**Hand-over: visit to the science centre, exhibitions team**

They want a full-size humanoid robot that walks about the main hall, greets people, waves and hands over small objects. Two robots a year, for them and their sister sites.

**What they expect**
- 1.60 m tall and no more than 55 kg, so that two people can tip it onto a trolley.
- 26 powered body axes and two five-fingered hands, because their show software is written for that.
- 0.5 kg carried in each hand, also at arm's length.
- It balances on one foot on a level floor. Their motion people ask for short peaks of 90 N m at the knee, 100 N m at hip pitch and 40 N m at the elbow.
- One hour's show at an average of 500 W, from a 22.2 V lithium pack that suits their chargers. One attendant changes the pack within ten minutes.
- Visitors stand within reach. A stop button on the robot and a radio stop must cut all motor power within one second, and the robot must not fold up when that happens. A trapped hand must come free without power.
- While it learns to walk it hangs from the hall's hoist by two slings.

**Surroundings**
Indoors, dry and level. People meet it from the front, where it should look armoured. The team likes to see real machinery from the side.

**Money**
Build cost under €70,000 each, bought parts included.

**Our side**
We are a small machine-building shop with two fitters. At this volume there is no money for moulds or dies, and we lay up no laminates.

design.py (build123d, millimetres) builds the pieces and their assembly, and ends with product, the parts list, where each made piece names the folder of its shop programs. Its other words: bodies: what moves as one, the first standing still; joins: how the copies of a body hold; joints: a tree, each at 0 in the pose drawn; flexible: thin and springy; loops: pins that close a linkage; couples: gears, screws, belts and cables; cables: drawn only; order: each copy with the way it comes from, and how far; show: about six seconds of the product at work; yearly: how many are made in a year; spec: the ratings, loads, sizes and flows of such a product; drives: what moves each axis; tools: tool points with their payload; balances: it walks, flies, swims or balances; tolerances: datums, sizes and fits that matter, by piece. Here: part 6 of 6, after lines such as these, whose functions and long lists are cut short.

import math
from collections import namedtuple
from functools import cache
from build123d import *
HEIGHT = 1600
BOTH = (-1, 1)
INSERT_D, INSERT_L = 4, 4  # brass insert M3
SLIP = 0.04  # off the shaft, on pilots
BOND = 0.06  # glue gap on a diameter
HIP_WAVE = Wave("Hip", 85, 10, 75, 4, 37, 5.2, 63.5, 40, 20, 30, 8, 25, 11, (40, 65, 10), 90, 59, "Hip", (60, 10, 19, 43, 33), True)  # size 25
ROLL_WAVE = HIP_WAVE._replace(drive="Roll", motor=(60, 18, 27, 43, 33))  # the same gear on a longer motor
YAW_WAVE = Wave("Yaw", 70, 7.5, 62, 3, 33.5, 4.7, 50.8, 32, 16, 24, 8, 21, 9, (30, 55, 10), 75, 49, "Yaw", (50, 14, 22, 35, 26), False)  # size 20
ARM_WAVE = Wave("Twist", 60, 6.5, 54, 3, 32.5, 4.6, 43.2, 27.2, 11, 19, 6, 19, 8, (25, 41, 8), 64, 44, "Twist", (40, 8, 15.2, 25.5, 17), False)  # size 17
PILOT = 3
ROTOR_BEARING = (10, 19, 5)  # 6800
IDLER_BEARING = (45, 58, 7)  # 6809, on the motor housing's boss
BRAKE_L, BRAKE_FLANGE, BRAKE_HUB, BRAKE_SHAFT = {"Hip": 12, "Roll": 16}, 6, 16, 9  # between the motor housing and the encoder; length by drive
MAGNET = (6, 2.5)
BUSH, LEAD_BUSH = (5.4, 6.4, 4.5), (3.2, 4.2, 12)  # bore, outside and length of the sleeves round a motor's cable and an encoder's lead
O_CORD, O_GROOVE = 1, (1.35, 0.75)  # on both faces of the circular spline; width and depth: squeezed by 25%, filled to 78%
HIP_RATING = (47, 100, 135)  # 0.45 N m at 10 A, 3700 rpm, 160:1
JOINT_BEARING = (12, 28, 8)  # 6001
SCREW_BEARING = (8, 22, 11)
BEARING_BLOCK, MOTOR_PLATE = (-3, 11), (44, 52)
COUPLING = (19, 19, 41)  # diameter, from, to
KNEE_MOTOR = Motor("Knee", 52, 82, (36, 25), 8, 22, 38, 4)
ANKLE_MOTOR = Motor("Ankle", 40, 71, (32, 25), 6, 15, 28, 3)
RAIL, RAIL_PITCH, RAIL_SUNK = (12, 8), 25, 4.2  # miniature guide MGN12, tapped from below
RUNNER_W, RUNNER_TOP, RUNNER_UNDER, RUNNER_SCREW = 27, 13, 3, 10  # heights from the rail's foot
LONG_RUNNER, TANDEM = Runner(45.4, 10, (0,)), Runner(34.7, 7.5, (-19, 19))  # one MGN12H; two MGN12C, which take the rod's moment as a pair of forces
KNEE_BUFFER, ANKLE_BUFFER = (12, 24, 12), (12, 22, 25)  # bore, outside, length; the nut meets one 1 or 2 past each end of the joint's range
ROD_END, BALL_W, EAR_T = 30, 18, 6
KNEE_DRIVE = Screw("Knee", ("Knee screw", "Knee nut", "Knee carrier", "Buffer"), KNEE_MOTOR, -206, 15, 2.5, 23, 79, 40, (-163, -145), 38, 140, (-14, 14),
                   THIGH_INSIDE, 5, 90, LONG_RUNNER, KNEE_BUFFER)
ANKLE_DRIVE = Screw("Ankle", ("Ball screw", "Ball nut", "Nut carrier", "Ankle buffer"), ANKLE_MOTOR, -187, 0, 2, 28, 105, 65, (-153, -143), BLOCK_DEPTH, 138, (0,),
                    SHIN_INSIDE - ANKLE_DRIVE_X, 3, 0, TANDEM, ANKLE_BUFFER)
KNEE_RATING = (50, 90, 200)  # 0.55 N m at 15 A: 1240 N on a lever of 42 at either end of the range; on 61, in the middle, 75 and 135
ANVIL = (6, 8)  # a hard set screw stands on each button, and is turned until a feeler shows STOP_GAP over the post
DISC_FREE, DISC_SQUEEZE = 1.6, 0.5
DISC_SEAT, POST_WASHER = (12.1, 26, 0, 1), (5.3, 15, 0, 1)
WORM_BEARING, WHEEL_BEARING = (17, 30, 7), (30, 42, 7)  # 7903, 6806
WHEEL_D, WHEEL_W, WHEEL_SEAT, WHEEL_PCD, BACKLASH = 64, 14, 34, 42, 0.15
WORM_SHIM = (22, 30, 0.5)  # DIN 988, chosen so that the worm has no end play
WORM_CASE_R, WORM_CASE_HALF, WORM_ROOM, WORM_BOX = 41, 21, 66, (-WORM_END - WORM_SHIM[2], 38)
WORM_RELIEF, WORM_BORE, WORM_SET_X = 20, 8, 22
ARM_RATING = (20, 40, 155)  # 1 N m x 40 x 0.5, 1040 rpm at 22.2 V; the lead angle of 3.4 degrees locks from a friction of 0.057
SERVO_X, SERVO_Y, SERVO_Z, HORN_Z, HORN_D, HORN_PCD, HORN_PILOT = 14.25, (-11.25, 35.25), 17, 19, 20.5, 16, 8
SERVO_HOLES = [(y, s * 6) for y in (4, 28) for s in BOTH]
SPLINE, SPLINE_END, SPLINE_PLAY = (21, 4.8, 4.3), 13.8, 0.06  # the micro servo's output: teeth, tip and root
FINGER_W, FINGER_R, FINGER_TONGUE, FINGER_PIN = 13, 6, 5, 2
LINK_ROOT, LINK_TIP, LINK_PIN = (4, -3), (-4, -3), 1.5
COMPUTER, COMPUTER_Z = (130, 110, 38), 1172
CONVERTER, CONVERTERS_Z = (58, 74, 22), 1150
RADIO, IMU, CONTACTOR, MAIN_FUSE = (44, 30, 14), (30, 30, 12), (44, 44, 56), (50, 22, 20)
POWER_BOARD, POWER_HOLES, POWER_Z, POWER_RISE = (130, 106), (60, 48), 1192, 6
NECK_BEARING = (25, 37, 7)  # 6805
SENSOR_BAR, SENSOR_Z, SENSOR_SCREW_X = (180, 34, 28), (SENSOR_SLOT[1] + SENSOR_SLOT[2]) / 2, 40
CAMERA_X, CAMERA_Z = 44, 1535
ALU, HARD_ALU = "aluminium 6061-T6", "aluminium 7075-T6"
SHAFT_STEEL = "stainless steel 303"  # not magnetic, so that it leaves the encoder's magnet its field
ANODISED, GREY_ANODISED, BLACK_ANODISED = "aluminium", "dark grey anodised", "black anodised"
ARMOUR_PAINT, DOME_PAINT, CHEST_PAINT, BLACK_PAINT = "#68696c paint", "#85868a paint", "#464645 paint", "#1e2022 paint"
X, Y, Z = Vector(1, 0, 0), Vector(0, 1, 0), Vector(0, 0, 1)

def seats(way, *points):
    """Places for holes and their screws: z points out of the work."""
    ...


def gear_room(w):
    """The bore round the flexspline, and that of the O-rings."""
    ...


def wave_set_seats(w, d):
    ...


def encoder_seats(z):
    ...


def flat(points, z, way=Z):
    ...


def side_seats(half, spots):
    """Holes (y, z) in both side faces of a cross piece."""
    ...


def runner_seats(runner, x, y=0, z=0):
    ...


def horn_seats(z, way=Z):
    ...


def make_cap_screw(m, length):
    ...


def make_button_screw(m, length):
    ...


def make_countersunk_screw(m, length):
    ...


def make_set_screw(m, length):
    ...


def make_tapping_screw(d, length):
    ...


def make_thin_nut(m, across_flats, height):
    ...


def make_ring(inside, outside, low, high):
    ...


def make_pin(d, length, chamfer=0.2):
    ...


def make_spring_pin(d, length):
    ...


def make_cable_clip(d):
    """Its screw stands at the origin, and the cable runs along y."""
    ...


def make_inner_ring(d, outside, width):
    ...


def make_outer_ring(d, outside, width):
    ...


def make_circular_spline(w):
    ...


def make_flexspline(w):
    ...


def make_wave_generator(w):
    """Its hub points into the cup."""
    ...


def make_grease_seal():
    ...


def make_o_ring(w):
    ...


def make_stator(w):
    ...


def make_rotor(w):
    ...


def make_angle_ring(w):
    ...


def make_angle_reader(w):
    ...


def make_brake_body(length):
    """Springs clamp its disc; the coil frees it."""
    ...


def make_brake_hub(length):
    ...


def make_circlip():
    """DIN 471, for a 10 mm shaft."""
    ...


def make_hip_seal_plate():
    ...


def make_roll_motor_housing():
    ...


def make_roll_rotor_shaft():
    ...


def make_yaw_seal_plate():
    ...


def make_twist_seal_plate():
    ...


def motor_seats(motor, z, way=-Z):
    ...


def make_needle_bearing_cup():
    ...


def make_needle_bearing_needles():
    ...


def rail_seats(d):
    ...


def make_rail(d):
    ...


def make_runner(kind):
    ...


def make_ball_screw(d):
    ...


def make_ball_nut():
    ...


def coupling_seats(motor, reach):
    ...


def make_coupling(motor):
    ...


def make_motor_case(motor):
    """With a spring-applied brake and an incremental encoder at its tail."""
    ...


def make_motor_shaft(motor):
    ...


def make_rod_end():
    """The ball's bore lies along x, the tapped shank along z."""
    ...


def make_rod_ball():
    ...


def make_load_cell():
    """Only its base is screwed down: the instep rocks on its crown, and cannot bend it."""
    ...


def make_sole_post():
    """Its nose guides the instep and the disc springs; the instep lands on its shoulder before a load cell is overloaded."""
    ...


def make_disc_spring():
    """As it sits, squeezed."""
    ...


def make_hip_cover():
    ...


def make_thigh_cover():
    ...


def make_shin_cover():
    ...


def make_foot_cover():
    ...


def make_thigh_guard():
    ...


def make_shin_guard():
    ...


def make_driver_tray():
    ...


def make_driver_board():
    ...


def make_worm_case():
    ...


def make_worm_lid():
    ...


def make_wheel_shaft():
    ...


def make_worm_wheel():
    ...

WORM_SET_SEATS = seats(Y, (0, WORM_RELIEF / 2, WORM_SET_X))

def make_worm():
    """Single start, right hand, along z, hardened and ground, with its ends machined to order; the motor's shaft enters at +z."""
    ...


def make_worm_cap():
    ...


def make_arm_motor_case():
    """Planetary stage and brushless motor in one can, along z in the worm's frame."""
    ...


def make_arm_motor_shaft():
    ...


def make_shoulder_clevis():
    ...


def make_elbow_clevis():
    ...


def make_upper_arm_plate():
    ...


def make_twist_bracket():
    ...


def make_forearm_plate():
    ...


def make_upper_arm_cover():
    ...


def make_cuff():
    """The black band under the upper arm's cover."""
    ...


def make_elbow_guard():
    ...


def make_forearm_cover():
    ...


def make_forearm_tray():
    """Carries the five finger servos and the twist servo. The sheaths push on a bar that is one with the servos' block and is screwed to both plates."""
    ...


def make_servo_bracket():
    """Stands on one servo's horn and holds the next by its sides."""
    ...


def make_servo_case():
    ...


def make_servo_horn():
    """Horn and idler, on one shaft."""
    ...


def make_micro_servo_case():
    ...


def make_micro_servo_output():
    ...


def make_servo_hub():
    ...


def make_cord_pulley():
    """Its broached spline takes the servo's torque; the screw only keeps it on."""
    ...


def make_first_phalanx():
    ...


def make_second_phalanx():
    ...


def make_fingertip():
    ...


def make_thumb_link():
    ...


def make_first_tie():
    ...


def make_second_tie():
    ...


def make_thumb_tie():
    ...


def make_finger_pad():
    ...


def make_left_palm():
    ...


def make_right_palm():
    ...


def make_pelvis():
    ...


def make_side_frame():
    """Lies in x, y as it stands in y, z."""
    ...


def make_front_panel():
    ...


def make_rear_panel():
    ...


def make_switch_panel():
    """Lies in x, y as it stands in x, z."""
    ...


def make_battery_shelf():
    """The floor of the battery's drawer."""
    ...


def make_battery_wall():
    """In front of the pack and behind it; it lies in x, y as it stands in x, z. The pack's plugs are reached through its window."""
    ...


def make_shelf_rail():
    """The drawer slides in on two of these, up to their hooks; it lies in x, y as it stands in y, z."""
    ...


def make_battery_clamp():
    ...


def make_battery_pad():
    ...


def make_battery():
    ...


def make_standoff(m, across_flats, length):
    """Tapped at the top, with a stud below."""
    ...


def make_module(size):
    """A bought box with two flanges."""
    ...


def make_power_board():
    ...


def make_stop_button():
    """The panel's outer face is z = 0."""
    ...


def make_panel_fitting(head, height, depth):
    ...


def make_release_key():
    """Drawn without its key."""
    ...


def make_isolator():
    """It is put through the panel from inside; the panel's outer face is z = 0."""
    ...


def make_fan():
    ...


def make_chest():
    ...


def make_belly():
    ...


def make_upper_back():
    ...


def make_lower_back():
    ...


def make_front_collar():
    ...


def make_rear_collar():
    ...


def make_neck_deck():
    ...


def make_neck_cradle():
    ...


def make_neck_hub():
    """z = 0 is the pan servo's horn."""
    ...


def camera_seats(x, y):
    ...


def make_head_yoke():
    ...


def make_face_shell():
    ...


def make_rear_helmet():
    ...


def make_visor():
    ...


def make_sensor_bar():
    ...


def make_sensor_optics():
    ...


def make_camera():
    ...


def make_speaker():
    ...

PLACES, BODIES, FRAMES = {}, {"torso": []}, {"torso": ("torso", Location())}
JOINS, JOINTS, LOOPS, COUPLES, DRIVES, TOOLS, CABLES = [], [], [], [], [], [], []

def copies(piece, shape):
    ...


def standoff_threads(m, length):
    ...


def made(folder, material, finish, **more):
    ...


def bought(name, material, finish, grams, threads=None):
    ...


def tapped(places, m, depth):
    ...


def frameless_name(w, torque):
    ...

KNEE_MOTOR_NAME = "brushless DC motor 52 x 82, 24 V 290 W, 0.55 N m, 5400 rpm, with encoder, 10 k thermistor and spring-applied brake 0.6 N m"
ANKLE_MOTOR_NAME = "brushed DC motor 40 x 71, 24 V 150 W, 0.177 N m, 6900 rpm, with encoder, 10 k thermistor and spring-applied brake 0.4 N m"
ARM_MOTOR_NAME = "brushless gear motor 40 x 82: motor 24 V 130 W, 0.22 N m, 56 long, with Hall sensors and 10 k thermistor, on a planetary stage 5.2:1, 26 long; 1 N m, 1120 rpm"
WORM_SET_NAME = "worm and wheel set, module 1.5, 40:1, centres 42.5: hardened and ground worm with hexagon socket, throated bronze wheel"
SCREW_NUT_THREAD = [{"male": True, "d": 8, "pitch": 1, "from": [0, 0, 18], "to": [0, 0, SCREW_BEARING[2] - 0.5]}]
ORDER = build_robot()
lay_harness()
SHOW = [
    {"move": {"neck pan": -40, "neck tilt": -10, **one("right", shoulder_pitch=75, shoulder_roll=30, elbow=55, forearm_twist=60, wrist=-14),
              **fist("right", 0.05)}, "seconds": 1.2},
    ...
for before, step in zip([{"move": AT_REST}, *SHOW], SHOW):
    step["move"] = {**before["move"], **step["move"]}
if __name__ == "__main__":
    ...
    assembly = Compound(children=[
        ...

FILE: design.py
        *copies("Hip cover", make_hip_cover()),  # Hip cover
        *copies("Thigh cover", make_thigh_cover()),  # Thigh cover
        *copies("Shin cover", make_shin_cover()),  # Shin cover
        *copies("Foot cover", make_foot_cover()),  # Foot cover
        *copies("Thigh guard", make_thigh_guard()),  # Thigh guard
        *copies("Shin guard", make_shin_guard()),  # Shin guard
        *copies("Driver tray", make_driver_tray()),  # Driver tray
        *copies("Driver board", make_driver_board()),  # Driver board
        *copies("Worm case", make_worm_case()),  # Worm case
        *copies("Worm lid", make_worm_lid()),  # Worm lid
        *copies("Wheel shaft", make_wheel_shaft()),  # Wheel shaft
        *copies("Battery wall", make_battery_wall()),  # Battery wall
        *copies("Shelf rail", make_shelf_rail()),  # Shelf rail
        *copies("Worm cap", make_worm_cap()),  # Worm cap
        *copies("Shoulder clevis", make_shoulder_clevis()),  # Shoulder clevis
        *copies("Elbow clevis", make_elbow_clevis()),  # Elbow clevis
        *copies("Upper arm plate", make_upper_arm_plate()),  # Upper arm plate
        *copies("Twist bracket", make_twist_bracket()),  # Twist bracket
        *copies("Forearm plate", make_forearm_plate()),  # Forearm plate
        *copies("Upper arm cover", make_upper_arm_cover()),  # Upper arm cover
        *copies("Cuff", make_cuff()),  # Cuff
        *copies("Elbow guard", make_elbow_guard()),  # Elbow guard
        *copies("Forearm cover", make_forearm_cover()),  # Forearm cover
        *copies("Forearm tray", make_forearm_tray()),  # Forearm tray
        *copies("Servo bracket", make_servo_bracket()),  # Servo bracket
        *copies("Cord pulley", make_cord_pulley()),  # Cord pulley
        *copies("First phalanx", make_first_phalanx()),  # First phalanx
        *copies("Second phalanx", make_second_phalanx()),  # Second phalanx
        *copies("Fingertip", make_fingertip()),  # Fingertip
        *copies("Thumb link", make_thumb_link()),  # Thumb link
        *copies("Left palm", make_left_palm()),  # Left palm
        *copies("Right palm", make_right_palm()),  # Right palm
        *copies("Pelvis", make_pelvis()),  # Pelvis
        *copies("Side frame", make_side_frame()),  # Side frame
        *copies("Front panel", make_front_panel()),  # Front panel
        *copies("Rear panel", make_rear_panel()),  # Rear panel
        *copies("Battery shelf", make_battery_shelf()),  # Battery shelf
        *copies("Battery clamp", make_battery_clamp()),  # Battery clamp
        *copies("Battery pad", make_battery_pad()),  # Battery pad
        *copies("Power board", make_power_board()),  # Power board
        *copies("Chest", make_chest()),  # Chest
        *copies("Belly", make_belly()),  # Belly
        *copies("Upper back", make_upper_back()),  # Upper back
        *copies("Lower back", make_lower_back()),  # Lower back
        *copies("Front collar", make_front_collar()),  # Front collar
        *copies("Rear collar", make_rear_collar()),  # Rear collar
        *copies("Neck deck", make_neck_deck()),  # Neck deck
        *copies("Neck cradle", make_neck_cradle()),  # Neck cradle
        *copies("Neck hub", make_neck_hub()),  # Neck hub
        *copies("Head yoke", make_head_yoke()),  # Head yoke
        *copies("Face shell", make_face_shell()),  # Face shell
        *copies("Rear helmet", make_rear_helmet()),  # Rear helmet
        *copies("Visor", make_visor()),  # Visor
        *copies("Roll motor housing", make_roll_motor_housing()),  # Roll motor housing
        *copies("Roll rotor shaft", make_roll_rotor_shaft()),  # Roll rotor shaft
        *copies("Sole post", make_sole_post()),  # Sole post
        *copies("First tie", make_first_tie()),  # First tie
        *copies("Second tie", make_second_tie()),  # Second tie
        *copies("Thumb tie", make_thumb_tie()),  # Thumb tie
        *copies("Finger pad", make_finger_pad()),  # Finger pad
        *copies("Hip seal plate", make_hip_seal_plate()),  # Hip seal plate
        *copies("Yaw seal plate", make_yaw_seal_plate()),  # Yaw seal plate
        *copies("Twist seal plate", make_twist_seal_plate()),  # Twist seal plate
        *copies("Switch panel", make_switch_panel()),  # Switch panel
        *copies("Hip circular spline", make_circular_spline(HIP_WAVE)),  # Hip circular spline
        *copies("Hip flexspline", make_flexspline(HIP_WAVE)),  # Hip flexspline
        *copies("Hip wave generator", make_wave_generator(HIP_WAVE)),  # Hip wave generator
        *copies("Hip output bearing inner ring", make_inner_ring(*HIP_WAVE.roller)),  # Hip output bearing inner ring
        *copies("Hip output bearing outer ring", make_outer_ring(*HIP_WAVE.roller)),  # Hip output bearing outer ring
        *copies("Hip stator", make_stator(HIP_WAVE)),  # Hip stator
        *copies("Hip rotor", make_rotor(HIP_WAVE)),  # Hip rotor
        *copies("Hip angle ring", make_angle_ring(HIP_WAVE)),  # Hip angle ring
        *copies("Hip angle reader", make_angle_reader(HIP_WAVE)),  # Hip angle reader
        *copies("Roll stator", make_stator(ROLL_WAVE)),  # Roll stator
        *copies("Roll rotor", make_rotor(ROLL_WAVE)),  # Roll rotor
        *copies("Hip brake body", make_brake_body(BRAKE_L["Hip"])),  # Hip brake body
        *copies("Hip brake hub", make_brake_hub(BRAKE_L["Hip"])),  # Hip brake hub
        *copies("Roll brake body", make_brake_body(BRAKE_L["Roll"])),  # Roll brake body
        *copies("Roll brake hub", make_brake_hub(BRAKE_L["Roll"])),  # Roll brake hub
        *copies("Yaw circular spline", make_circular_spline(YAW_WAVE)),  # Yaw circular spline
        *copies("Yaw flexspline", make_flexspline(YAW_WAVE)),  # Yaw flexspline
        *copies("Yaw wave generator", make_wave_generator(YAW_WAVE)),  # Yaw wave generator
        *copies("Yaw output bearing inner ring", make_inner_ring(*YAW_WAVE.roller)),  # Yaw output bearing inner ring
        *copies("Yaw output bearing outer ring", make_outer_ring(*YAW_WAVE.roller)),  # Yaw output bearing outer ring
        *copies("Yaw stator", make_stator(YAW_WAVE)),  # Yaw stator
        *copies("Yaw rotor", make_rotor(YAW_WAVE)),  # Yaw rotor
        *copies("Yaw angle ring", make_angle_ring(YAW_WAVE)),  # Yaw angle ring
        *copies("Yaw angle reader", make_angle_reader(YAW_WAVE)),  # Yaw angle reader
        *copies("Twist circular spline", make_circular_spline(ARM_WAVE)),  # Twist circular spline
        *copies("Twist flexspline", make_flexspline(ARM_WAVE)),  # Twist flexspline
        *copies("Twist wave generator", make_wave_generator(ARM_WAVE)),  # Twist wave generator
        *copies("Twist output bearing inner ring", make_inner_ring(*ARM_WAVE.roller)),  # Twist output bearing inner ring
        *copies("Twist output bearing outer ring", make_outer_ring(*ARM_WAVE.roller)),  # Twist output bearing outer ring
        *copies("Twist stator", make_stator(ARM_WAVE)),  # Twist stator
        *copies("Twist rotor", make_rotor(ARM_WAVE)),  # Twist rotor
        *copies("Twist angle ring", make_angle_ring(ARM_WAVE)),  # Twist angle ring
        *copies("Twist angle reader", make_angle_reader(ARM_WAVE)),  # Twist angle reader
        *copies("Grease seal", make_grease_seal()),  # Grease seal
        *copies("Hip O-ring", make_o_ring(HIP_WAVE)),  # Hip O-ring
        *copies("Yaw O-ring", make_o_ring(YAW_WAVE)),  # Yaw O-ring
        *copies("Twist O-ring", make_o_ring(ARM_WAVE)),  # Twist O-ring
        *copies("Encoder magnet", make_pin(*MAGNET)),  # Encoder magnet
        *copies("Cable bush", make_ring(BUSH[0], BUSH[1] - BOND, 0, BUSH[2])),  # Cable bush
        *copies("Lead bush", make_ring(LEAD_BUSH[0], LEAD_BUSH[1] - BOND, 0, LEAD_BUSH[2])),  # Lead bush
        *copies("Dowel 3", make_pin(3, 12, 0.3)),  # Dowel 3
        *copies("Dowel 4", make_pin(4, 12, 0.4)),  # Dowel 4
        *copies("Cup dowel 3", make_spring_pin(3, 16)),  # Cup dowel 3
        *copies("Cup dowel 4", make_spring_pin(4, 16)),  # Cup dowel 4
        *copies("Circlip", make_circlip()),  # Circlip
        *copies("Rotor bearing inner ring", make_inner_ring(*ROTOR_BEARING)),  # Rotor bearing inner ring
        *copies("Rotor bearing outer ring", make_outer_ring(*ROTOR_BEARING)),  # Rotor bearing outer ring
        *copies("Insert M3", make_ring(3, INSERT_D, -INSERT_L, 0)),  # Insert M3
        *copies("Joint bearing inner ring", make_inner_ring(*JOINT_BEARING)),  # Joint bearing inner ring
        *copies("Joint bearing outer ring", make_outer_ring(*JOINT_BEARING)),  # Joint bearing outer ring
        *copies("Idler bearing inner ring", make_inner_ring(*IDLER_BEARING)),  # Idler bearing inner ring
        *copies("Idler bearing outer ring", make_outer_ring(*IDLER_BEARING)),  # Idler bearing outer ring
        *copies("Screw bearing inner ring", make_inner_ring(*SCREW_BEARING)),  # Screw bearing inner ring
        *copies("Screw bearing outer ring", make_outer_ring(*SCREW_BEARING)),  # Screw bearing outer ring
        *copies("Needle bearing cup", make_needle_bearing_cup()),  # Needle bearing cup
        *copies("Needle bearing needles", make_needle_bearing_needles()),  # Needle bearing needles
        *copies("Ball screw", make_ball_screw(ANKLE_DRIVE)),  # Ball screw
        *copies("Ball nut", make_ball_nut()),  # Ball nut
        *copies("Knee screw", make_ball_screw(KNEE_DRIVE)),  # Knee screw
        *copies("Knee nut", make_ball_nut()),  # Knee nut
        *copies("Knee rail", make_rail(KNEE_DRIVE)),  # Knee rail
        *copies("Knee runner", make_runner(LONG_RUNNER)),  # Knee runner
        *copies("Ankle rail", make_rail(ANKLE_DRIVE)),  # Ankle rail
        *copies("Ankle runner", make_runner(TANDEM)),  # Ankle runner
        *copies("Buffer", make_ring(*KNEE_BUFFER[:2], 0, KNEE_BUFFER[2])),  # Buffer
        *copies("Ankle buffer", make_ring(*ANKLE_BUFFER[:2], 0, ANKLE_BUFFER[2])),  # Ankle buffer
        *copies("Screw lock nut", make_thin_nut(8, 13, 4)),  # Screw lock nut
        *copies("Rod lock nut", make_thin_nut(6, 10, 3)),  # Rod lock nut
        *copies("Knee coupling", make_coupling(KNEE_MOTOR)),  # Knee coupling
        *copies("Ankle coupling", make_coupling(ANKLE_MOTOR)),  # Ankle coupling
        *copies("Knee motor case", make_motor_case(KNEE_MOTOR)),  # Knee motor case
        *copies("Knee motor shaft", make_motor_shaft(KNEE_MOTOR)),  # Knee motor shaft
        *copies("Ankle motor case", make_motor_case(ANKLE_MOTOR)),  # Ankle motor case
        *copies("Ankle motor shaft", make_motor_shaft(ANKLE_MOTOR)),  # Ankle motor shaft
        *copies("Rod end", make_rod_end()),  # Rod end
        *copies("Rod end ball", make_rod_ball()),  # Rod end ball
        *copies("Knee rod", make_pin(6, KNEE_DRIVE.stud)),  # Knee rod
        *copies("Ankle rod", make_pin(6, ANKLE_DRIVE.stud)),  # Ankle rod
        *copies("Load cell", make_load_cell()),  # Load cell
        *copies("Disc spring", make_disc_spring()),  # Disc spring
        *copies("Disc seat", make_ring(*DISC_SEAT)),  # Disc seat
        *copies("Post washer", make_ring(*POST_WASHER)),  # Post washer
        *copies("Worm wheel", make_worm_wheel()),  # Worm wheel
        *copies("Worm", make_worm()),  # Worm
        *copies("Worm shim", make_ring(WORM_SHIM[0], WORM_SHIM[1] - SLIP, 0, WORM_SHIM[2])),  # Worm shim
        *copies("Worm bearing inner ring", make_inner_ring(*WORM_BEARING)),  # Worm bearing inner ring
        *copies("Worm bearing outer ring", make_outer_ring(*WORM_BEARING)),  # Worm bearing outer ring
        *copies("Wheel bearing inner ring", make_inner_ring(*WHEEL_BEARING)),  # Wheel bearing inner ring
        *copies("Wheel bearing outer ring", make_outer_ring(*WHEEL_BEARING)),  # Wheel bearing outer ring
        *copies("Arm angle ring", make_ring(WHEEL_SEAT - SLIP + BOND, 44, WORM_CASE_HALF - PILOT, WORM_CASE_HALF + 1)),  # Arm angle ring
        *copies("Arm angle reader", make_ring(45, WORM_ROOM - 5 - BOND, WORM_CASE_HALF - PILOT, WORM_CASE_HALF + 2)),  # Arm angle reader
        *copies("Arm motor case", make_arm_motor_case()),  # Arm motor case
        *copies("Arm motor shaft", make_arm_motor_shaft()),  # Arm motor shaft
        *copies("Bus servo case", make_servo_case()),  # Bus servo case
        *copies("Bus servo horn", make_servo_horn()),  # Bus servo horn
        *copies("Finger servo case", make_micro_servo_case()),  # Finger servo case
        *copies("Finger servo output", make_micro_servo_output()),  # Finger servo output
        *copies("Servo hub", make_servo_hub()),  # Servo hub
        *copies("Finger pin", make_spring_pin(FINGER_PIN, 12)),  # Finger pin
        *copies("Tie pin", make_spring_pin(LINK_PIN, 12)),  # Tie pin
        *copies("Tongue pin", make_spring_pin(LINK_PIN, FINGER_TONGUE)),  # Tongue pin
        *copies("Battery", make_battery()),  # Battery
        *copies("Board post", make_standoff(3, 5.5, POWER_RISE)),  # Board post
        *copies("Computer", make_module(COMPUTER)),  # Computer
        *copies("Computer converter", make_module(CONVERTER)),  # Computer converter
        *copies("Servo converter", make_module(CONVERTER)),  # Servo converter
        *copies("Radio stop", make_module(RADIO)),  # Radio stop
        *copies("Inertial unit", make_module(IMU)),  # Inertial unit
        *copies("Contactor", make_module(CONTACTOR)),  # Contactor
        *copies("Main fuse", make_module(MAIN_FUSE)),  # Main fuse
        *copies("Stop button", make_stop_button()),  # Stop button
        *copies("Stop button nut", make_thin_nut(22, 28, 5)),  # Stop button nut
        *copies("Main switch", make_panel_fitting(19, 4, 26)),  # Main switch
        *copies("Reset button", make_panel_fitting(19, 4, 26)),  # Reset button
        *copies("Release key", make_release_key()),  # Release key
        *copies("Isolator", make_isolator()),  # Isolator
        *copies("Charge socket", make_panel_fitting(20, 7, 16)),  # Charge socket
        *copies("Panel nut", make_thin_nut(16, 19, 3)),  # Panel nut
        *copies("Fan", make_fan()),  # Fan
        *copies("Neck bearing inner ring", make_inner_ring(*NECK_BEARING)),  # Neck bearing inner ring
        *copies("Neck bearing outer ring", make_outer_ring(*NECK_BEARING)),  # Neck bearing outer ring
        *copies("Depth camera", make_sensor_bar()),  # Depth camera

        *copies("Depth camera optics", make_sensor_optics()),  # Depth camera optics
        *copies("Camera", make_camera()),  # Camera
        *copies("Speaker", make_speaker()),  # Speaker
        *copies("Microphone", make_pin(9.7, 4.5)),  # Microphone
        *copies("Cable clip 8", make_cable_clip(8)),  # Cable clip 8
        *copies("Cable clip 12", make_cable_clip(12)),  # Cable clip 12
        *copies("Board screw", make_tapping_screw(2.2, 8)),  # Board screw
        *copies("Servo screw", make_tapping_screw(2.2, 8)),  # Servo screw
        *copies("Button screw M3x6", make_button_screw(3, 6)),  # Button screw M3x6
        *copies("Button screw M3x8", make_button_screw(3, 8)),  # Button screw M3x8
        *copies("Button screw M3x10", make_button_screw(3, 10)),  # Button screw M3x10
        *copies("Button screw M3x12", make_button_screw(3, 12)),  # Button screw M3x12
        *copies("Button screw M3x14", make_button_screw(3, 14)),  # Button screw M3x14
        *copies("Button screw M3x16", make_button_screw(3, 16)),  # Button screw M3x16
        *copies("Button screw M3x20", make_button_screw(3, 20)),  # Button screw M3x20
        *copies("Button screw M4x12", make_button_screw(4, 12)),  # Button screw M4x12
        *copies("Button screw M4x16", make_button_screw(4, 16)),  # Button screw M4x16
        *copies("Button screw M4x20", make_button_screw(4, 20)),  # Button screw M4x20
        *copies("Button screw M5x10", make_button_screw(5, 10)),  # Button screw M5x10
        *copies("Button screw M5x16", make_button_screw(5, 16)),  # Button screw M5x16
        *copies("Cap screw M2x6", make_cap_screw(2, 6)),  # Cap screw M2x6
        *copies("Cap screw M2x8", make_cap_screw(2, 8)),  # Cap screw M2x8
        *copies("Cap screw M2x25", make_cap_screw(2, 25)),  # Cap screw M2x25
        *copies("Cap screw M2.5x8", make_cap_screw(2.5, 8)),  # Cap screw M2.5x8
        *copies("Cap screw M3x8", make_cap_screw(3, 8)),  # Cap screw M3x8
        *copies("Cap screw M3x10", make_cap_screw(3, 10)),  # Cap screw M3x10
        *copies("Cap screw M3x12", make_cap_screw(3, 12)),  # Cap screw M3x12
        *copies("Cap screw M3x18", make_cap_screw(3, 18)),  # Cap screw M3x18
        *copies("Cap screw M4x10", make_cap_screw(4, 10)),  # Cap screw M4x10
        *copies("Cap screw M4x12", make_cap_screw(4, 12)),  # Cap screw M4x12
        *copies("Cap screw M4x16", make_cap_screw(4, 16)),  # Cap screw M4x16
        *copies("Cap screw M4x20", make_cap_screw(4, 20)),  # Cap screw M4x20
        *copies("Cap screw M4x22", make_cap_screw(4, 22)),  # Cap screw M4x22
        *copies("Cap screw M5x16", make_cap_screw(5, 16)),  # Cap screw M5x16
        *copies("Cap screw M5x20", make_cap_screw(5, 20)),  # Cap screw M5x20
        *copies("Cap screw M6x30", make_cap_screw(6, 30)),  # Cap screw M6x30
        *copies("Cap screw M6x35", make_cap_screw(6, 35)),  # Cap screw M6x35
        *copies("Countersunk screw M3x6", make_countersunk_screw(3, 6)),  # Countersunk screw M3x6
        *copies("Countersunk screw M3x8", make_countersunk_screw(3, 8)),  # Countersunk screw M3x8
        *copies("Countersunk screw M3x10", make_countersunk_screw(3, 10)),  # Countersunk screw M3x10
        *copies("Countersunk screw M3x16", make_countersunk_screw(3, 16)),  # Countersunk screw M3x16
        *copies("Countersunk screw M4x10", make_countersunk_screw(4, 10)),  # Countersunk screw M4x10
        *copies("Countersunk screw M4x16", make_countersunk_screw(4, 16)),  # Countersunk screw M4x16
        *copies("Countersunk screw M4x20", make_countersunk_screw(4, 20)),  # Countersunk screw M4x20
        *copies("Countersunk screw M5x16", make_countersunk_screw(5, 16)),  # Countersunk screw M5x16
        *copies("Countersunk screw M5x20", make_countersunk_screw(5, 20)),  # Countersunk screw M5x20
        *copies("Set screw M3x6", make_set_screw(3, 6)),  # Set screw M3x6
        *copies("Set screw M4x5", make_set_screw(4, 5)),  # Set screw M4x5
        *copies("Set screw M4x6", make_set_screw(4, 6)),  # Set screw M4x6
        *copies("Set screw M5x6", make_set_screw(5, 6)),  # Set screw M5x6
        *copies("Set screw M6x8", make_set_screw(*ANVIL)),  # Set screw M6x8
    ])

product = {
    "name": "Full-size humanoid robot",
    "yearly": 2,
    "pieces": {
        "Dome": made("dome", "PA12", DOME_PAINT),
        "Hip gear housing": made("hip_gear_housing", ALU, BLACK_ANODISED),
        "Hip motor housing": made("hip_motor_housing", ALU, BLACK_ANODISED),
        "Hip output hub": made("hip_output_hub", HARD_ALU, ANODISED),
        "Hip clamp ring": made("hip_clamp_ring", "stainless steel 304", "stainless steel"),
        "Hip rotor shaft": made("hip_rotor_shaft", SHAFT_STEEL, "stainless steel"),
        "Yaw gear housing": made("yaw_gear_housing", ALU, BLACK_ANODISED),
        "Yaw motor housing": made("yaw_motor_housing", ALU, BLACK_ANODISED),
        "Yaw output hub": made("yaw_output_hub", HARD_ALU, ANODISED),
        "Yaw clamp ring": made("yaw_clamp_ring", "stainless steel 304", "stainless steel"),
        "Yaw rotor shaft": made("yaw_rotor_shaft", SHAFT_STEEL, "stainless steel"),
        "Twist gear housing": made("twist_gear_housing", ALU, BLACK_ANODISED),
        "Twist motor housing": made("twist_motor_housing", ALU, BLACK_ANODISED),
        "Twist output hub": made("twist_output_hub", HARD_ALU, ANODISED),
        "Twist clamp ring": made("twist_clamp_ring", "stainless steel 304", "stainless steel"),
        "Twist rotor shaft": made("twist_rotor_shaft", SHAFT_STEEL, "stainless steel"),
        "Encoder cap": made("encoder_cap", "PA12", "grey paint"),
        "Encoder board": made("encoder_board", "FR4", "green"),
        "Yaw mount": made("yaw_mount", ALU, ANODISED),
        "Hip yoke": made("hip_yoke", ALU, ANODISED),
        "Roll bracket": made("roll_bracket", ALU, ANODISED),
        "Hip gusset": made("hip_gusset", ALU, ANODISED),
        "Cross back": made("cross_back", ALU, ANODISED),
        "Cross ring": made("cross_ring", ALU, BLACK_ANODISED),
        "Outer thigh plate": made("outer_thigh_plate", ALU, ANODISED),
        "Inner thigh plate": made("inner_thigh_plate", ALU, ANODISED),
        "Shin plate": made("shin_plate", ALU, ANODISED),
        "Trunnion pin": made("trunnion_pin", SHAFT_STEEL, "stainless steel"),
        "Thigh bearing block": made("thigh_bearing_block", ALU, ANODISED),
        "Shin bearing block": made("shin_bearing_block", ALU, ANODISED),
        "Thigh motor plate": made("thigh_motor_plate", ALU, ANODISED),
        "Shin motor plate": made("shin_motor_plate", ALU, ANODISED),
        "Thigh end block": made("thigh_end_block", HARD_ALU, ANODISED),
        "Shin end block": made("shin_end_block", ALU, ANODISED),
        "Knee lever": made("knee_lever", HARD_ALU, ANODISED),
        "Bearing retainer": made("bearing_retainer", ALU, ANODISED),
        "Nut carrier": made("nut_carrier", HARD_ALU, ANODISED),
        "Knee carrier": made("knee_carrier", HARD_ALU, ANODISED),
        "Knee pin": made("knee_pin", SHAFT_STEEL, "stainless steel"),
        "Ankle cross": made("ankle_cross", HARD_ALU, ANODISED),
        "Foot lug": made("foot_lug", ALU, ANODISED),
        "Heel block": made("heel_block", ALU, ANODISED),
        "Instep": made("instep", ALU, ANODISED),
        "Sole": made("sole", ALU, ANODISED),
        "Sole pad": made("sole_pad", "rubber", "grey rubber"),
        "Hip cover": made("hip_cover", "PA12", ARMOUR_PAINT),
        "Thigh cover": made("thigh_cover", "PA12", ARMOUR_PAINT),
        "Shin cover": made("shin_cover", "PA12", ARMOUR_PAINT),
        "Foot cover": made("foot_cover", "PA12", ARMOUR_PAINT),
        "Thigh guard": made("thigh_guard", "PA12", "black plastic"),
        "Shin guard": made("shin_guard", "PA12", "black plastic"),
        "Driver tray": made("driver_tray", "PA12", "black plastic"),
        "Driver board": made("driver_board", "FR4", "green"),
        "Worm case": made("worm_case", ALU, GREY_ANODISED),
        "Worm lid": made("worm_lid", ALU, GREY_ANODISED),
        "Wheel shaft": made("wheel_shaft", HARD_ALU, ANODISED),
        "Battery wall": made("battery_wall", ALU, ANODISED),
        "Shelf rail": made("shelf_rail", ALU, ANODISED),
        "Worm cap": made("worm_cap", ALU, ANODISED),
        "Shoulder clevis": made("shoulder_clevis", HARD_ALU, BLACK_ANODISED),
        "Elbow clevis": made("elbow_clevis", HARD_ALU, BLACK_ANODISED),
        "Upper arm plate": made("upper_arm_plate", ALU, GREY_ANODISED),
        "Twist bracket": made("twist_bracket", ALU, BLACK_ANODISED),
        "Forearm plate": made("forearm_plate", ALU, ANODISED),
        "Upper arm cover": made("upper_arm_cover", "PA12", "#5e5f60 paint"),
        "Cuff": made("cuff", "PA12", "black plastic"),
        "Elbow guard": made("elbow_guard", "PA12", "#383a38 paint"),
        "Forearm cover": made("forearm_cover", "PA12", DOME_PAINT),
        "Forearm tray": made("forearm_tray", "PA12", "black plastic"),
        "Servo bracket": made("servo_bracket", ALU, ANODISED),
        "Cord pulley": made("cord_pulley", HARD_ALU, "aluminium"),
        "First phalanx": made("first_phalanx", "PA12", "white plastic"),
        "Second phalanx": made("second_phalanx", "PA12", "white plastic"),
        "Fingertip": made("fingertip", "PA12", "white plastic"),
        "Thumb link": made("thumb_link", "PA12", "white plastic"),
        "Left palm": made("left_palm", "PA12", "white plastic"),
        "Right palm": made("right_palm", "PA12", "white plastic"),
        "Pelvis": made("pelvis", ALU, ANODISED),
        "Side frame": made("side_frame", ALU, ANODISED),
        "Front panel": made("front_panel", ALU, ANODISED),
        "Rear panel": made("rear_panel", ALU, ANODISED),
        "Battery shelf": made("battery_shelf", ALU, ANODISED),
        "Battery clamp": made("battery_clamp", ALU, ANODISED),
        "Battery pad": made("battery_pad", "foam", "black foam"),
        "Power board": made("power_board", "FR4", "green"),
        "Chest": made("chest", "PA12", CHEST_PAINT),
        "Belly": made("belly", "PA12", CHEST_PAINT),
        "Upper back": made("upper_back", "PA12", BLACK_PAINT),
        "Lower back": made("lower_back", "PA12", BLACK_PAINT),
        "Front collar": made("front_collar", "PA12", BLACK_PAINT),
        "Rear collar": made("rear_collar", "PA12", BLACK_PAINT),
        "Neck deck": made("neck_deck", ALU, ANODISED),
        "Neck cradle": made("neck_cradle", "PA12", "black plastic"),
        "Neck hub": made("neck_hub", ALU, GREY_ANODISED),
        "Head yoke": made("head_yoke", "PA12", "black plastic"),
        "Face shell": made("face_shell", "PA12", DOME_PAINT),
        "Rear helmet": made("rear_helmet", "PA12", DOME_PAINT),
        "Visor": made("visor", "acrylic", "#15181a plastic"),
        "Roll motor housing": made("roll_motor_housing", ALU, BLACK_ANODISED),
        "Roll rotor shaft": made("roll_rotor_shaft", SHAFT_STEEL, "stainless steel"),
        "Sole post": made("sole_post", SHAFT_STEEL, "stainless steel"),
        "First tie": made("first_tie", "stainless steel 304", "stainless steel"),
        "Second tie": made("second_tie", "stainless steel 304", "stainless steel"),
        "Thumb tie": made("thumb_tie", "stainless steel 304", "stainless steel"),
        "Finger pad": made("finger_pad", "rubber", "white rubber"),
        "Hip seal plate": made("hip_seal_plate", ALU, "aluminium"),
        "Yaw seal plate": made("yaw_seal_plate", ALU, "aluminium"),
        "Twist seal plate": made("twist_seal_plate", ALU, "aluminium"),
        "Switch panel": made("switch_panel", ALU, BLACK_ANODISED),
        "Hip circular spline": bought("strain wave gear set, high-torque cup, size 25, ratio 160, rated 87 N m", "cast iron", "grey steel", 210),
        "Hip flexspline": bought("strain wave gear set, high-torque cup, size 25, ratio 160, rated 87 N m", "alloy steel", "bright steel", 84),
        "Hip wave generator": bought("strain wave gear set, high-torque cup, size 25, ratio 160, rated 87 N m", "bearing steel", "bright steel", 126,
                                     tapped(wave_set_seats(HIP_WAVE, HIP_WAVE.hub), HIP_WAVE.m, (HIP_WAVE.hub - HIP_WAVE.shaft) / 2)),
        "Hip output bearing inner ring": bought("crossed roller bearing 40 x 65 x 10, sealed", "bearing steel", "bright steel", 42),
        "Hip output bearing outer ring": bought("crossed roller bearing 40 x 65 x 10, sealed", "bearing steel", "bright steel", 118),
        "Hip stator": bought(frameless_name(HIP_WAVE, 0.5), "laminated silicon steel", "copper", 140),
        "Hip rotor": bought(frameless_name(HIP_WAVE, 0.5), "steel ring with neodymium magnets", "nickel", 54),
        "Hip angle ring": bought("magnetic absolute ring encoder, bore 45, 17 bit", "steel", "blackened steel", 12),
        "Hip angle reader": bought("magnetic absolute ring encoder, bore 45, 17 bit", "FR4", "green", 10),
        "Roll stator": bought(frameless_name(ROLL_WAVE, 0.75), "laminated silicon steel", "copper", 235),
        "Roll rotor": bought(frameless_name(ROLL_WAVE, 0.75), "steel ring with neodymium magnets", "nickel", 80),
        "Hip brake body": bought("spring-applied brake 44 x 12, 0.45 N m, 24 V 6 W", "steel", "zinc steel", 87, tapped(encoder_seats(BRAKE_L["Hip"]), 3, 8)),
        "Hip brake hub": bought("spring-applied brake 44 x 12, 0.45 N m, 24 V 6 W", "steel", "bright steel", 8),
        "Roll brake body": bought("spring-applied brake 44 x 16, 0.65 N m, 24 V 6 W", "steel", "zinc steel", 116, tapped(encoder_seats(BRAKE_L["Roll"]), 3, 8)),
        "Roll brake hub": bought("spring-applied brake 44 x 16, 0.65 N m, 24 V 6 W", "steel", "bright steel", 12),
        "Yaw circular spline": bought("strain wave gear set, cup type, size 20, ratio 100, rated 40 N m", "cast iron", "grey steel", 130),
        "Yaw flexspline": bought("strain wave gear set, cup type, size 20, ratio 100, rated 40 N m", "alloy steel", "bright steel", 56),
        "Yaw wave generator": bought("strain wave gear set, cup type, size 20, ratio 100, rated 40 N m", "bearing steel", "bright steel", 84,
                                     tapped(wave_set_seats(YAW_WAVE, YAW_WAVE.hub), YAW_WAVE.m, (YAW_WAVE.hub - YAW_WAVE.shaft) / 2)),
        "Yaw output bearing inner ring": bought("crossed roller bearing 30 x 55 x 10, sealed", "bearing steel", "bright steel", 33),
        "Yaw output bearing outer ring": bought("crossed roller bearing 30 x 55 x 10, sealed", "bearing steel", "bright steel", 87),
        "Yaw stator": bought(frameless_name(YAW_WAVE, 0.42), "laminated silicon steel", "copper", 114),
        "Yaw rotor": bought(frameless_name(YAW_WAVE, 0.42), "steel ring with neodymium magnets", "nickel", 49),
        "Yaw angle ring": bought("magnetic absolute ring encoder, bore 35, 17 bit", "steel", "blackened steel", 12),
        "Yaw angle reader": bought("magnetic absolute ring encoder, bore 35, 17 bit", "FR4", "green", 10),
        "Twist circular spline": bought("strain wave gear set, cup type, size 17, ratio 100, rated 24 N m", "cast iron", "grey steel", 75),
        "Twist flexspline": bought("strain wave gear set, cup type, size 17, ratio 100, rated 24 N m", "alloy steel", "bright steel", 30),
        "Twist wave generator": bought("strain wave gear set, cup type, size 17, ratio 100, rated 24 N m", "bearing steel", "bright steel", 45,
                                       tapped(wave_set_seats(ARM_WAVE, ARM_WAVE.hub), ARM_WAVE.m, (ARM_WAVE.hub - ARM_WAVE.shaft) / 2)),
        "Twist output bearing inner ring": bought("crossed roller bearing 25 x 41 x 8, sealed", "bearing steel", "bright steel", 14),
        "Twist output bearing outer ring": bought("crossed roller bearing 25 x 41 x 8, sealed", "bearing steel", "bright steel", 36),
        "Twist stator": bought(frameless_name(ARM_WAVE, 0.1), "laminated silicon steel", "copper", 61),
        "Twist rotor": bought(frameless_name(ARM_WAVE, 0.1), "steel ring with neodymium magnets", "nickel", 14),
        "Twist angle ring": bought("magnetic absolute ring encoder, bore 30, 17 bit", "steel", "blackened steel", 8),
        "Twist angle reader": bought("magnetic absolute ring encoder, bore 30, 17 bit", "FR4", "green", 6),
        "Grease seal": bought("rotary shaft seal G 14 x 20 x 3, single lip, for grease, NBR", "rubber", "black rubber", 1),
        "Hip O-ring": {"bought": f"ORING {gear_room(HIP_WAVE)}x{O_CORD}"},
        "Yaw O-ring": {"bought": f"ORING {gear_room(YAW_WAVE)}x{O_CORD}"},
        "Twist O-ring": {"bought": f"ORING {gear_room(ARM_WAVE)}x{O_CORD}"},
        "Encoder magnet": {"bought": "MAGNET 6x2.5"},
        "Cable bush": bought("cable bush 6.4 x 5.4 x 4.5", "PA6", "black plastic", 0.05),
        "Lead bush": bought("insulating sleeve 4.2 x 3.2 x 12", "PA6", "black plastic", 0.08),
        "Dowel 3": {"bought": "ISO2338 3x12"},
        "Dowel 4": {"bought": "ISO2338 4x12"},
        "Cup dowel 3": bought("slotted spring pin ISO 8752 3 x 16, heavy duty", "spring steel", "oiled spring steel", 0.54),
        "Cup dowel 4": bought("slotted spring pin ISO 8752 4 x 16, heavy duty", "spring steel", "oiled spring steel", 0.96),
        "Circlip": bought("external circlip DIN 471 10 x 1", "spring steel", "blackened steel", 0.4),
        "Rotor bearing inner ring": {"bought": "BEARING 6800"},
        "Rotor bearing outer ring": {"bought": "BEARING 6800"},
        "Insert M3": {"bought": "INSERT M3x4"},
        "Joint bearing inner ring": {"bought": "BEARING 6001"},
        "Joint bearing outer ring": {"bought": "BEARING 6001"},
        "Idler bearing inner ring": bought("thin section bearing 6809-2RS, 45 x 58 x 7", "bearing steel", "bright steel", 14),
        "Idler bearing outer ring": bought("thin section bearing 6809-2RS, 45 x 58 x 7", "bearing steel", "bright steel", 26),
        "Screw bearing inner ring": bought("double-row angular contact bearing 30/8-2RS, 8 x 22 x 11", "bearing steel", "bright steel", 6),
        "Screw bearing outer ring": bought("double-row angular contact bearing 30/8-2RS, 8 x 22 x 11", "bearing steel", "bright steel", 14),
        "Needle bearing cup": bought("drawn cup needle bearing HK0608, 6 x 10 x 8", "case-hardened sheet steel", "bright steel", 1.16),
        "Needle bearing needles": bought("drawn cup needle bearing HK0608, 6 x 10 x 8", "bearing steel 100Cr6 needles in a steel cage", "bright steel", 0.95),
        "Ball screw": bought("ball screw and nut 10 x 2, thread 142 long, 2.4 kN, 5.6 kN static", "bearing steel", "bright steel", 93, SCREW_NUT_THREAD),
        "Ball nut": bought("ball screw and nut 10 x 2, thread 142 long, 2.4 kN, 5.6 kN static", "bearing steel", "grey steel", 49),
        "Knee screw": bought("ball screw and nut 10 x 2.5, thread 144 long, 2.8 kN, 5.3 kN static", "bearing steel", "bright steel", 94, SCREW_NUT_THREAD),
        "Knee nut": bought("ball screw and nut 10 x 2.5, thread 144 long, 2.8 kN, 5.3 kN static", "bearing steel", "grey steel", 49),
        "Knee rail": bought("miniature linear guide MGN12H, rail 140 long, tapped from below", "stainless steel", "stainless steel", 91,
                            tapped(rail_seats(KNEE_DRIVE), 4, RAIL[1])),
        "Knee runner": bought("miniature linear guide MGN12H, rail 140 long, tapped from below", "stainless steel", "stainless steel", 54,
                              tapped(runner_seats(LONG_RUNNER, -RUNNER_TOP), 3, 3.8)),
        "Ankle rail": bought("miniature linear guide with two runners MGN12C, rail 138 long, tapped from below", "stainless steel", "stainless steel", 90,
                             tapped(rail_seats(ANKLE_DRIVE), 4, RAIL[1])),
        "Ankle runner": bought("miniature linear guide with two runners MGN12C, rail 138 long, tapped from below", "stainless steel", "stainless steel", 34,
                               tapped(runner_seats(TANDEM, -RUNNER_TOP), 3, 3.8)),
        "Buffer": bought("buffer ring 24 x 12 x 12, polyurethane 90 Shore A", "TPU", "amber rubber", 5),
        "Ankle buffer": bought("buffer ring 22 x 12 x 25, polyurethane 90 Shore A", "TPU", "amber rubber", 8),
        "Screw lock nut": {"bought": "ISO4035 M8x1"},
        "Rod lock nut": {"bought": "ISO4035 M6"},
        "Knee coupling": bought("disc coupling 19 x 22, bores 6 and 8, 2 N m", "aluminium", "aluminium", 14,
                                tapped(coupling_seats(KNEE_MOTOR, lambda _: COUPLING[0] / 2), 4, 5.5)),
        "Ankle coupling": bought("disc coupling 19 x 22, bores 6 and 6, 2 N m", "aluminium", "aluminium", 14,
                                 tapped(coupling_seats(ANKLE_MOTOR, lambda _: COUPLING[0] / 2), 4, 6.5)),
        "Knee motor case": bought(KNEE_MOTOR_NAME, "steel", "black paint", 1020,
                                  tapped(motor_seats(KNEE_MOTOR, MOTOR_PLATE[1]), 4, 6)),
        "Knee motor shaft": bought(KNEE_MOTOR_NAME, "steel", "bright steel", 50),
        "Ankle motor case": bought(ANKLE_MOTOR_NAME, "steel", "zinc steel", 530,
                                   tapped(motor_seats(ANKLE_MOTOR, MOTOR_PLATE[1]), 3, 6)),
        "Ankle motor shaft": bought(ANKLE_MOTOR_NAME, "steel", "bright steel", 20),
        "Rod end": bought("rod end M6 female, high misalignment, 26 degrees", "alloy steel", "zinc steel", 18, tapped(flat([(0, 0)], ROD_END), 6, 14)),
        "Rod end ball": bought("rod end M6 female, high misalignment, 26 degrees", "bearing steel", "bright steel", 10),
        "Knee rod": bought("stud M6 x 40, class 10.9", "alloy steel", "blackened steel", 8,
                           [{"male": True, "d": 6, "pitch": 1, "from": [0, 0, 0], "to": [0, 0, KNEE_DRIVE.stud]}]),
        "Ankle rod": bought("stud M6 x 65, class 10.9", "alloy steel", "blackened steel", 12,
                            [{"male": True, "d": 6, "pitch": 1, "from": [0, 0, 0], "to": [0, 0, ANKLE_DRIVE.stud]}]),
        "Load cell": bought("compression load cell 20 x 13 with crowned button, 3 kN, M4 in its base, amplified, 3.3 V", "stainless steel", "stainless steel", 23,
                            tapped(flat([(0, 0)], 0, -Z), 4, 6)),
        "Disc spring": bought(f"disc spring DIN 2093 size B25, {DISC_FREE} high when free, drawn squeezed by {DISC_SQUEEZE}: 840 N", "spring steel 51CrV4", "phosphated, dark grey", 2.64),
        "Disc seat": bought("hardened thrust washer AS 1226, 12 x 26 x 1", "spring steel", "bright steel", 3.2),
        "Post washer": bought("large or penny washer ISO7093 M5, 15 x 1, zinc steel", "steel", "zinc steel", 1.2),
        "Worm wheel": bought(WORM_SET_NAME, "phosphor bronze", "bronze", 228),
        "Worm": bought(WORM_SET_NAME, "case-hardening steel 16MnCr5", "bright steel", 175, tapped(WORM_SET_SEATS, 4, (WORM_RELIEF - WORM_BORE) / 2)),
        "Worm shim": bought("shim ring DIN 988 22 x 30 x 0.5", "steel", "bright steel", 1.3),
        "Worm bearing inner ring": bought("angular contact bearing 7903-2RS, 17 x 30 x 7", "bearing steel", "bright steel", 6),
        "Worm bearing outer ring": bought("angular contact bearing 7903-2RS, 17 x 30 x 7", "bearing steel", "bright steel", 11),
        "Wheel bearing inner ring": bought("thin section bearing 6806-2RS, 30 x 42 x 7", "bearing steel", "bright steel", 9),
        "Wheel bearing outer ring": bought("thin section bearing 6806-2RS, 30 x 42 x 7", "bearing steel", "bright steel", 17),
        "Arm angle ring": bought("magnetic absolute ring encoder, bore 34, 17 bit", "steel", "blackened steel", 14),
        "Arm angle reader": bought("magnetic absolute ring encoder, bore 34, 17 bit", "FR4", "green", 10),
        "Arm motor case": bought(ARM_MOTOR_NAME, "steel", "black paint", 460),
        "Arm motor shaft": bought(ARM_MOTOR_NAME, "steel", "bright steel", 14),
        "Bus servo case": bought("bus servo 28.5 x 46.5 x 34, 12 V, 350:1, 4.1 N m, absolute encoder", "aluminium", "aluminium", 72,
                                 tapped(side_seats(SERVO_X, SERVO_HOLES), 2.5, 5)),
        "Bus servo horn": bought("bus servo 28.5 x 46.5 x 34, 12 V, 350:1, 4.1 N m, absolute encoder", "aluminium", BLACK_ANODISED, 14,
                                 tapped(horn_seats(HORN_Z) + horn_seats(-HORN_Z, -Z), 2, 6)),
        "Finger servo case": bought("micro servo 23 x 12, 6 V, serial bus, metal gears, 21-tooth spline, 0.59 N m, 360 degrees", "aluminium", BLACK_ANODISED, 19),
        "Finger servo output": bought("micro servo 23 x 12, 6 V, serial bus, metal gears, 21-tooth spline, 0.59 N m, 360 degrees", "steel", "bright steel", 1,
                                      tapped(flat([(0, 0)], SPLINE_END), 2, 5)),
        "Servo hub": bought("servo bus hub 32 x 14 x 7, seven ports, 6 V and 12 V", "ABS", "black plastic", 5),
        "Finger pin": {**bought("slotted spring pin ISO 8752 2 x 12, heavy duty", "spring steel", "oiled spring steel", 0.18), "flexible": True},
        "Tie pin": {**bought("slotted spring pin ISO 8752 1.5 x 12, heavy duty", "spring steel", "oiled spring steel", 0.1), "flexible": True},
        "Tongue pin": {**bought("slotted spring pin ISO 8752 1.5 x 5, heavy duty", "spring steel", "oiled spring steel", 0.04), "flexible": True},
        "Battery": bought("lithium polymer pack 6S, 22.2 V 30 Ah, with protection board, shrouded plug sockets, fused charging port, cell monitor and thermistor", "lithium polymer",
                          "blue plastic", 3600),
        "Board post": bought("hexagon standoff M3 x 6, male and female", "brass", "nickel", 1.3, standoff_threads(3, POWER_RISE)),
        "Computer": bought("fanless real-time computer 12 V 30 W, with five terminated CAN ports, servo bus, USB, audio and wireless network", "aluminium",
                           BLACK_ANODISED, 650),
        "Computer converter": bought("DC converter 18-36 V to 12 V 8 A", "aluminium", "aluminium", 190),
        "Servo converter": bought("DC converter 18-36 V to 12 V 15 A and 6 V 10 A", "aluminium", "aluminium", 190),
        "Radio stop": bought("radio stop receiver 24 V, one safety contact 2 A", "ABS", "yellow plastic", 25),
        "Inertial unit": bought("inertial measurement unit 5 V, USB", "aluminium", "orange paint", 20),
        "Contactor": bought("DC contactor 150 A with mirror contact, coil 24 V 2 W", "PBT", "black plastic", 200),
        "Main fuse": bought("bolt-in fuse 60 A 32 V in its holder", "PBT", "black plastic", 40),
        "Stop button": bought("emergency stop button 22 mm, head 40, twist release, 2 NC", "PA6", "red plastic", 45,
                              [{"male": True, "d": 22, "pitch": 1.5, "from": [0, 0, -1], "to": [0, 0, -18]}]),
        "Stop button nut": bought("panel nut M22 x 1.5", "PA6", "black plastic", 2,
                                  [{"male": False, "d": 22, "pitch": 1.5, "from": [0, 0, 0], "to": [0, 0, 5]}]),
        "Main switch": bought("latching push switch 16 mm, 24 V 5 A", "stainless steel", "stainless steel", 16,
                              [{"male": True, "d": 16, "pitch": 1, "from": [0, 0, -1], "to": [0, 0, -16]}]),
        "Reset button": bought("momentary push button 16 mm, 24 V 2 A", "stainless steel", "stainless steel", 16,
                               [{"male": True, "d": 16, "pitch": 1, "from": [0, 0, -1], "to": [0, 0, -16]}]),
        "Release key": bought("key switch 16 mm, 3 positions, spring return to off, 2 NO, 24 V 3 A", "stainless steel", "stainless steel", 20,
                              [{"male": True, "d": 16, "pitch": 1, "from": [0, 0, -1], "to": [0, 0, -16]}]),
        "Isolator": bought("battery isolator 22 mm, 100 A 48 V, with key", "PA6", "red plastic", 70,
                           [{"male": True, "d": 22, "pitch": 1.5, "from": [0, 0, -2], "to": [0, 0, 8]}]),
        "Charge socket": bought("charging socket 16 mm, 2 poles, 10 A", "zinc", "nickel", 14,
                                [{"male": True, "d": 16, "pitch": 1, "from": [0, 0, -1], "to": [0, 0, -16]}]),
        "Panel nut": bought("panel nut M16 x 1, thin", "brass", "nickel", 2.5, [{"male": False, "d": 16, "pitch": 1, "from": [0, 0, 0], "to": [0, 0, 3]}]),
        "Fan": bought("axial fan 60 x 15, 12 V 2 W", "PBT", "black plastic", 41),
        "Neck bearing inner ring": {"bought": "BEARING 6805"},
        "Neck bearing outer ring": {"bought": "BEARING 6805"},
        "Depth camera": bought("structured-light depth camera bar 180 x 34 x 28, USB 5 V 2.5 W", "ABS", "#7c7a7b paint", 150,
                               tapped(seats(Y, *[(s * SENSOR_SCREW_X, 0, 0) for s in BOTH]), 3, 8)),
        "Depth camera optics": bought("structured-light depth camera bar 180 x 34 x 28, USB 5 V 2.5 W", "glass", "black plastic", 3),
        "Camera": bought("board camera 24 x 24 with M12 lens, USB 5 V", "ABS", "black plastic", 12,
                         tapped([Pos(0, 0, -CAMERA_Z) * p for p in camera_seats(0, 0)], 2, 5.5)),
        "Speaker": bought("loudspeaker 36 mm, 8 ohm 2 W", "steel", "black plastic", 9),
        "Microphone": bought("electret microphone capsule 9.7 mm", "aluminium", "aluminium", 0.7),
        "Cable clip 8": bought("P-clip 8 mm, nylon, for M3", "PA6", "black plastic", 0.7),
        "Cable clip 12": bought("P-clip 12 mm, nylon, for M3", "PA6", "black plastic", 1),
        "Board screw": {"bought": "TAPPING 2.2x8"},
        "Servo screw": {"bought": "TAPPING 2.2x8"},
        "Button screw M3x6": {"bought": "ISO7380 M3x6"},
        "Button screw M3x8": {"bought": "ISO7380 M3x8"},
        "Button screw M3x10": {"bought": "ISO7380 M3x10"},
        "Button screw M3x12": {"bought": "ISO7380 M3x12"},
        "Button screw M3x14": {"bought": "ISO7380 M3x14"},
        "Button screw M3x16": {"bought": "ISO7380 M3x16"},
        "Button screw M3x20": {"bought": "ISO7380 M3x20"},
        "Button screw M4x12": {"bought": "ISO7380 M4x12"},
        "Button screw M4x16": {"bought": "ISO7380 M4x16"},
        "Button screw M4x20": {"bought": "ISO7380 M4x20"},
        "Button screw M5x10": {"bought": "ISO7380 M5x10"},
        "Button screw M5x16": {"bought": "ISO7380 M5x16"},
        "Cap screw M2x6": {"bought": "ISO4762 M2x6"},
        "Cap screw M2x8": {"bought": "ISO4762 M2x8"},
        "Cap screw M2x25": {"bought": "ISO4762 M2x25"},
        "Cap screw M2.5x8": {"bought": "ISO4762 M2.5x8"},
        "Cap screw M3x8": {"bought": "ISO4762 M3x8"},
        "Cap screw M3x10": {"bought": "ISO4762 M3x10"},
        "Cap screw M3x12": {"bought": "ISO4762 M3x12"},
        "Cap screw M3x18": {"bought": "ISO4762 M3x18"},
        "Cap screw M4x10": {"bought": "ISO4762 M4x10"},
        "Cap screw M4x12": {"bought": "ISO4762 M4x12"},
        "Cap screw M4x16": {"bought": "ISO4762 M4x16"},
        "Cap screw M4x20": {"bought": "ISO4762 M4x20"},
        "Cap screw M4x22": {"bought": "ISO4762 M4x22"},
        "Cap screw M5x16": {"bought": "ISO4762 M5x16"},
        "Cap screw M5x20": {"bought": "ISO4762 M5x20"},
        "Cap screw M6x30": {"bought": "ISO4762 M6x30"},
        "Cap screw M6x35": {"bought": "ISO4762 M6x35"},
        "Countersunk screw M3x6": {"bought": "ISO10642 M3x6"},
        "Countersunk screw M3x8": {"bought": "ISO10642 M3x8"},
        "Countersunk screw M3x10": {"bought": "ISO10642 M3x10"},
        "Countersunk screw M3x16": {"bought": "ISO10642 M3x16"},
        "Countersunk screw M4x10": {"bought": "ISO10642 M4x10"},
        "Countersunk screw M4x16": {"bought": "ISO10642 M4x16"},
        "Countersunk screw M4x20": {"bought": "ISO10642 M4x20"},
        "Countersunk screw M5x16": {"bought": "ISO10642 M5x16"},
        "Countersunk screw M5x20": {"bought": "ISO10642 M5x20"},
        "Set screw M3x6": {"bought": "ISO4026 M3x6"},
        "Set screw M4x5": {"bought": "ISO4026 M4x5"},
        "Set screw M4x6": {"bought": "ISO4026 M4x6"},
        "Set screw M5x6": {"bought": "ISO4026 M5x6"},
        "Set screw M6x8": {"bought": "ISO4026 M6x8"},
    },
    "bodies": BODIES,
    "joins": JOINS,
    "joints": JOINTS,
    "loops": LOOPS,
    "couples": COUPLES,
    "drives": DRIVES,
    "tools": TOOLS,
    # Rails
    #   Battery 22.2 V, 30 Ah: "battery plus" to a 60 A fuse, "fused plus" to the isolator, "isolated plus" and "battery minus" to the power board (10 mm2);
    #     "charging" from the socket. The pack's three leads unplug at the pack, and no other lead crosses the drawer's way
    #   Drives 22.2 V, behind the 150 A contactor, with a 3 ohm precharge across it. XT60 plugs and blade fuses: 30 A for each "leg supply" (hip pitch and
    #     knee, 25 A rated), "column supply" and "middle supply" (4 mm2); 20 A for each "shin supply" (12 A rated, 2.5 mm2); 15 A for "servo converter".
    #     The controller keeps each branch to one and a half times its fuse for a second, and the whole robot to 60 A
    #   Control 22.2 V, 5 A, behind "main switch": "computer converter", "radio stop", "contactor coil" and "release key"
    #   Computer 12 V, 8 A: "computer supply"; the computer feeds "fan" (12 V), the drivers' logic (12 V, in the CAN cables) and, by USB at 5 V,
    #     "inertial unit" and the three cameras
    #   Servos 12 V, 15 A and 6 V, 10 A, from the servo converter: "servo supply" and "neck servo supply"
    # Stop: "stop button" and "radio stop" lie in series with a self-holding relay, which only "reset button" sets again, and only while the contactor's mirror
    #   contact shows it open. "run signal" tells the computer at once; it brings the joints to rest, and half a second later the contactor cuts every motor
    #   and servo. The brakes hang on the same rail and fall in by their springs: hip roll, hip pitch, knees and ankles stay as they are, and the worms hold shoulder and elbow; the arm twist has no brake yet
    # Freeing after a stop, with the drives dead: while the key is held to one side, "hip roll release", "leg release" and "shin release" (2 A fuse, 1.2 A) lift that
    #   leg's five brakes, and the other leg or the slings bear the robot. The worms are wound back with a hexagon key
    # Motors: each has the driver of its name (15 A, 27 A peak, on screw terminals) and the cable of its name: PTFE cores of 0.5 to 2.5 mm2, and those of its
    #   encoders and thermistor (3.3 V) and of its brake (22.2 V, from the driver's brake output and its 0.5 A fuse), in one sleeve
    #   Chest, left and right column: hip roll (24 A peak), arm twist (8 A), elbow and shoulder roll (14 A); middle column: hip yaw (18 A), shoulder pitch (14 A)
    #   Thigh: hip pitch (21 A), knee (27 A). Shin: inner and outer ankle (14 A)
    #   Drivers hang on five CAN buses: "leg CAN" (on through "shin CAN"), "column CAN" and "middle CAN"; short leads loop supply and bus from lug to lug
    # Sensors: "knee encoder" and the rear load cells go to the inner ankle driver; both ankle encoders and the front load cells to the outer one
    #   "depth camera", "left camera", "right camera", "microphone" and "speaker" go to the computer
    # Servos, each with its own driver and encoder: "servo bus" and "servo supply" end at the forearm's hub, which feeds the finger servos, "twist servo" and "wrist servo"
    #   "neck servo bus" and "neck servo supply" end at the pan servo, which feeds "tilt servo"
    "cables": CABLES,
    "order": ORDER,
    "show": SHOW,
    "balances": True,
    # Pieces that share two solid dowels are first screwed together, the reamer is run through both, and they are marked as a pair
    "tolerances": {"together": [
        ["Yaw output hub", "Hip yoke"], ["Hip output hub", "Cross back"], ["Hip output hub", "Inner thigh plate"], ["Twist output hub", "Elbow clevis"],
        *[[f"{side} thigh plate", f"Thigh {cross}"] for side in ("Inner", "Outer") for cross in ("bearing block", "motor plate")],
        *[["Shin plate", f"Shin {cross}"] for cross in ("bearing block", "motor plate", "end block")]]},
    "spec": {"size": [None, None, HEIGHT], "grams": 55000, "volts": 22.2, "watts": 500, "run_hours": 1,
             "loads": [{"joint": "left knee", "newton_metres": KNEE_RATING[1]}, {"joint": "left hip pitch", "newton_metres": HIP_RATING[1]},
                       {"joint": "left elbow", "newton_metres": ARM_RATING[1]}]},
}
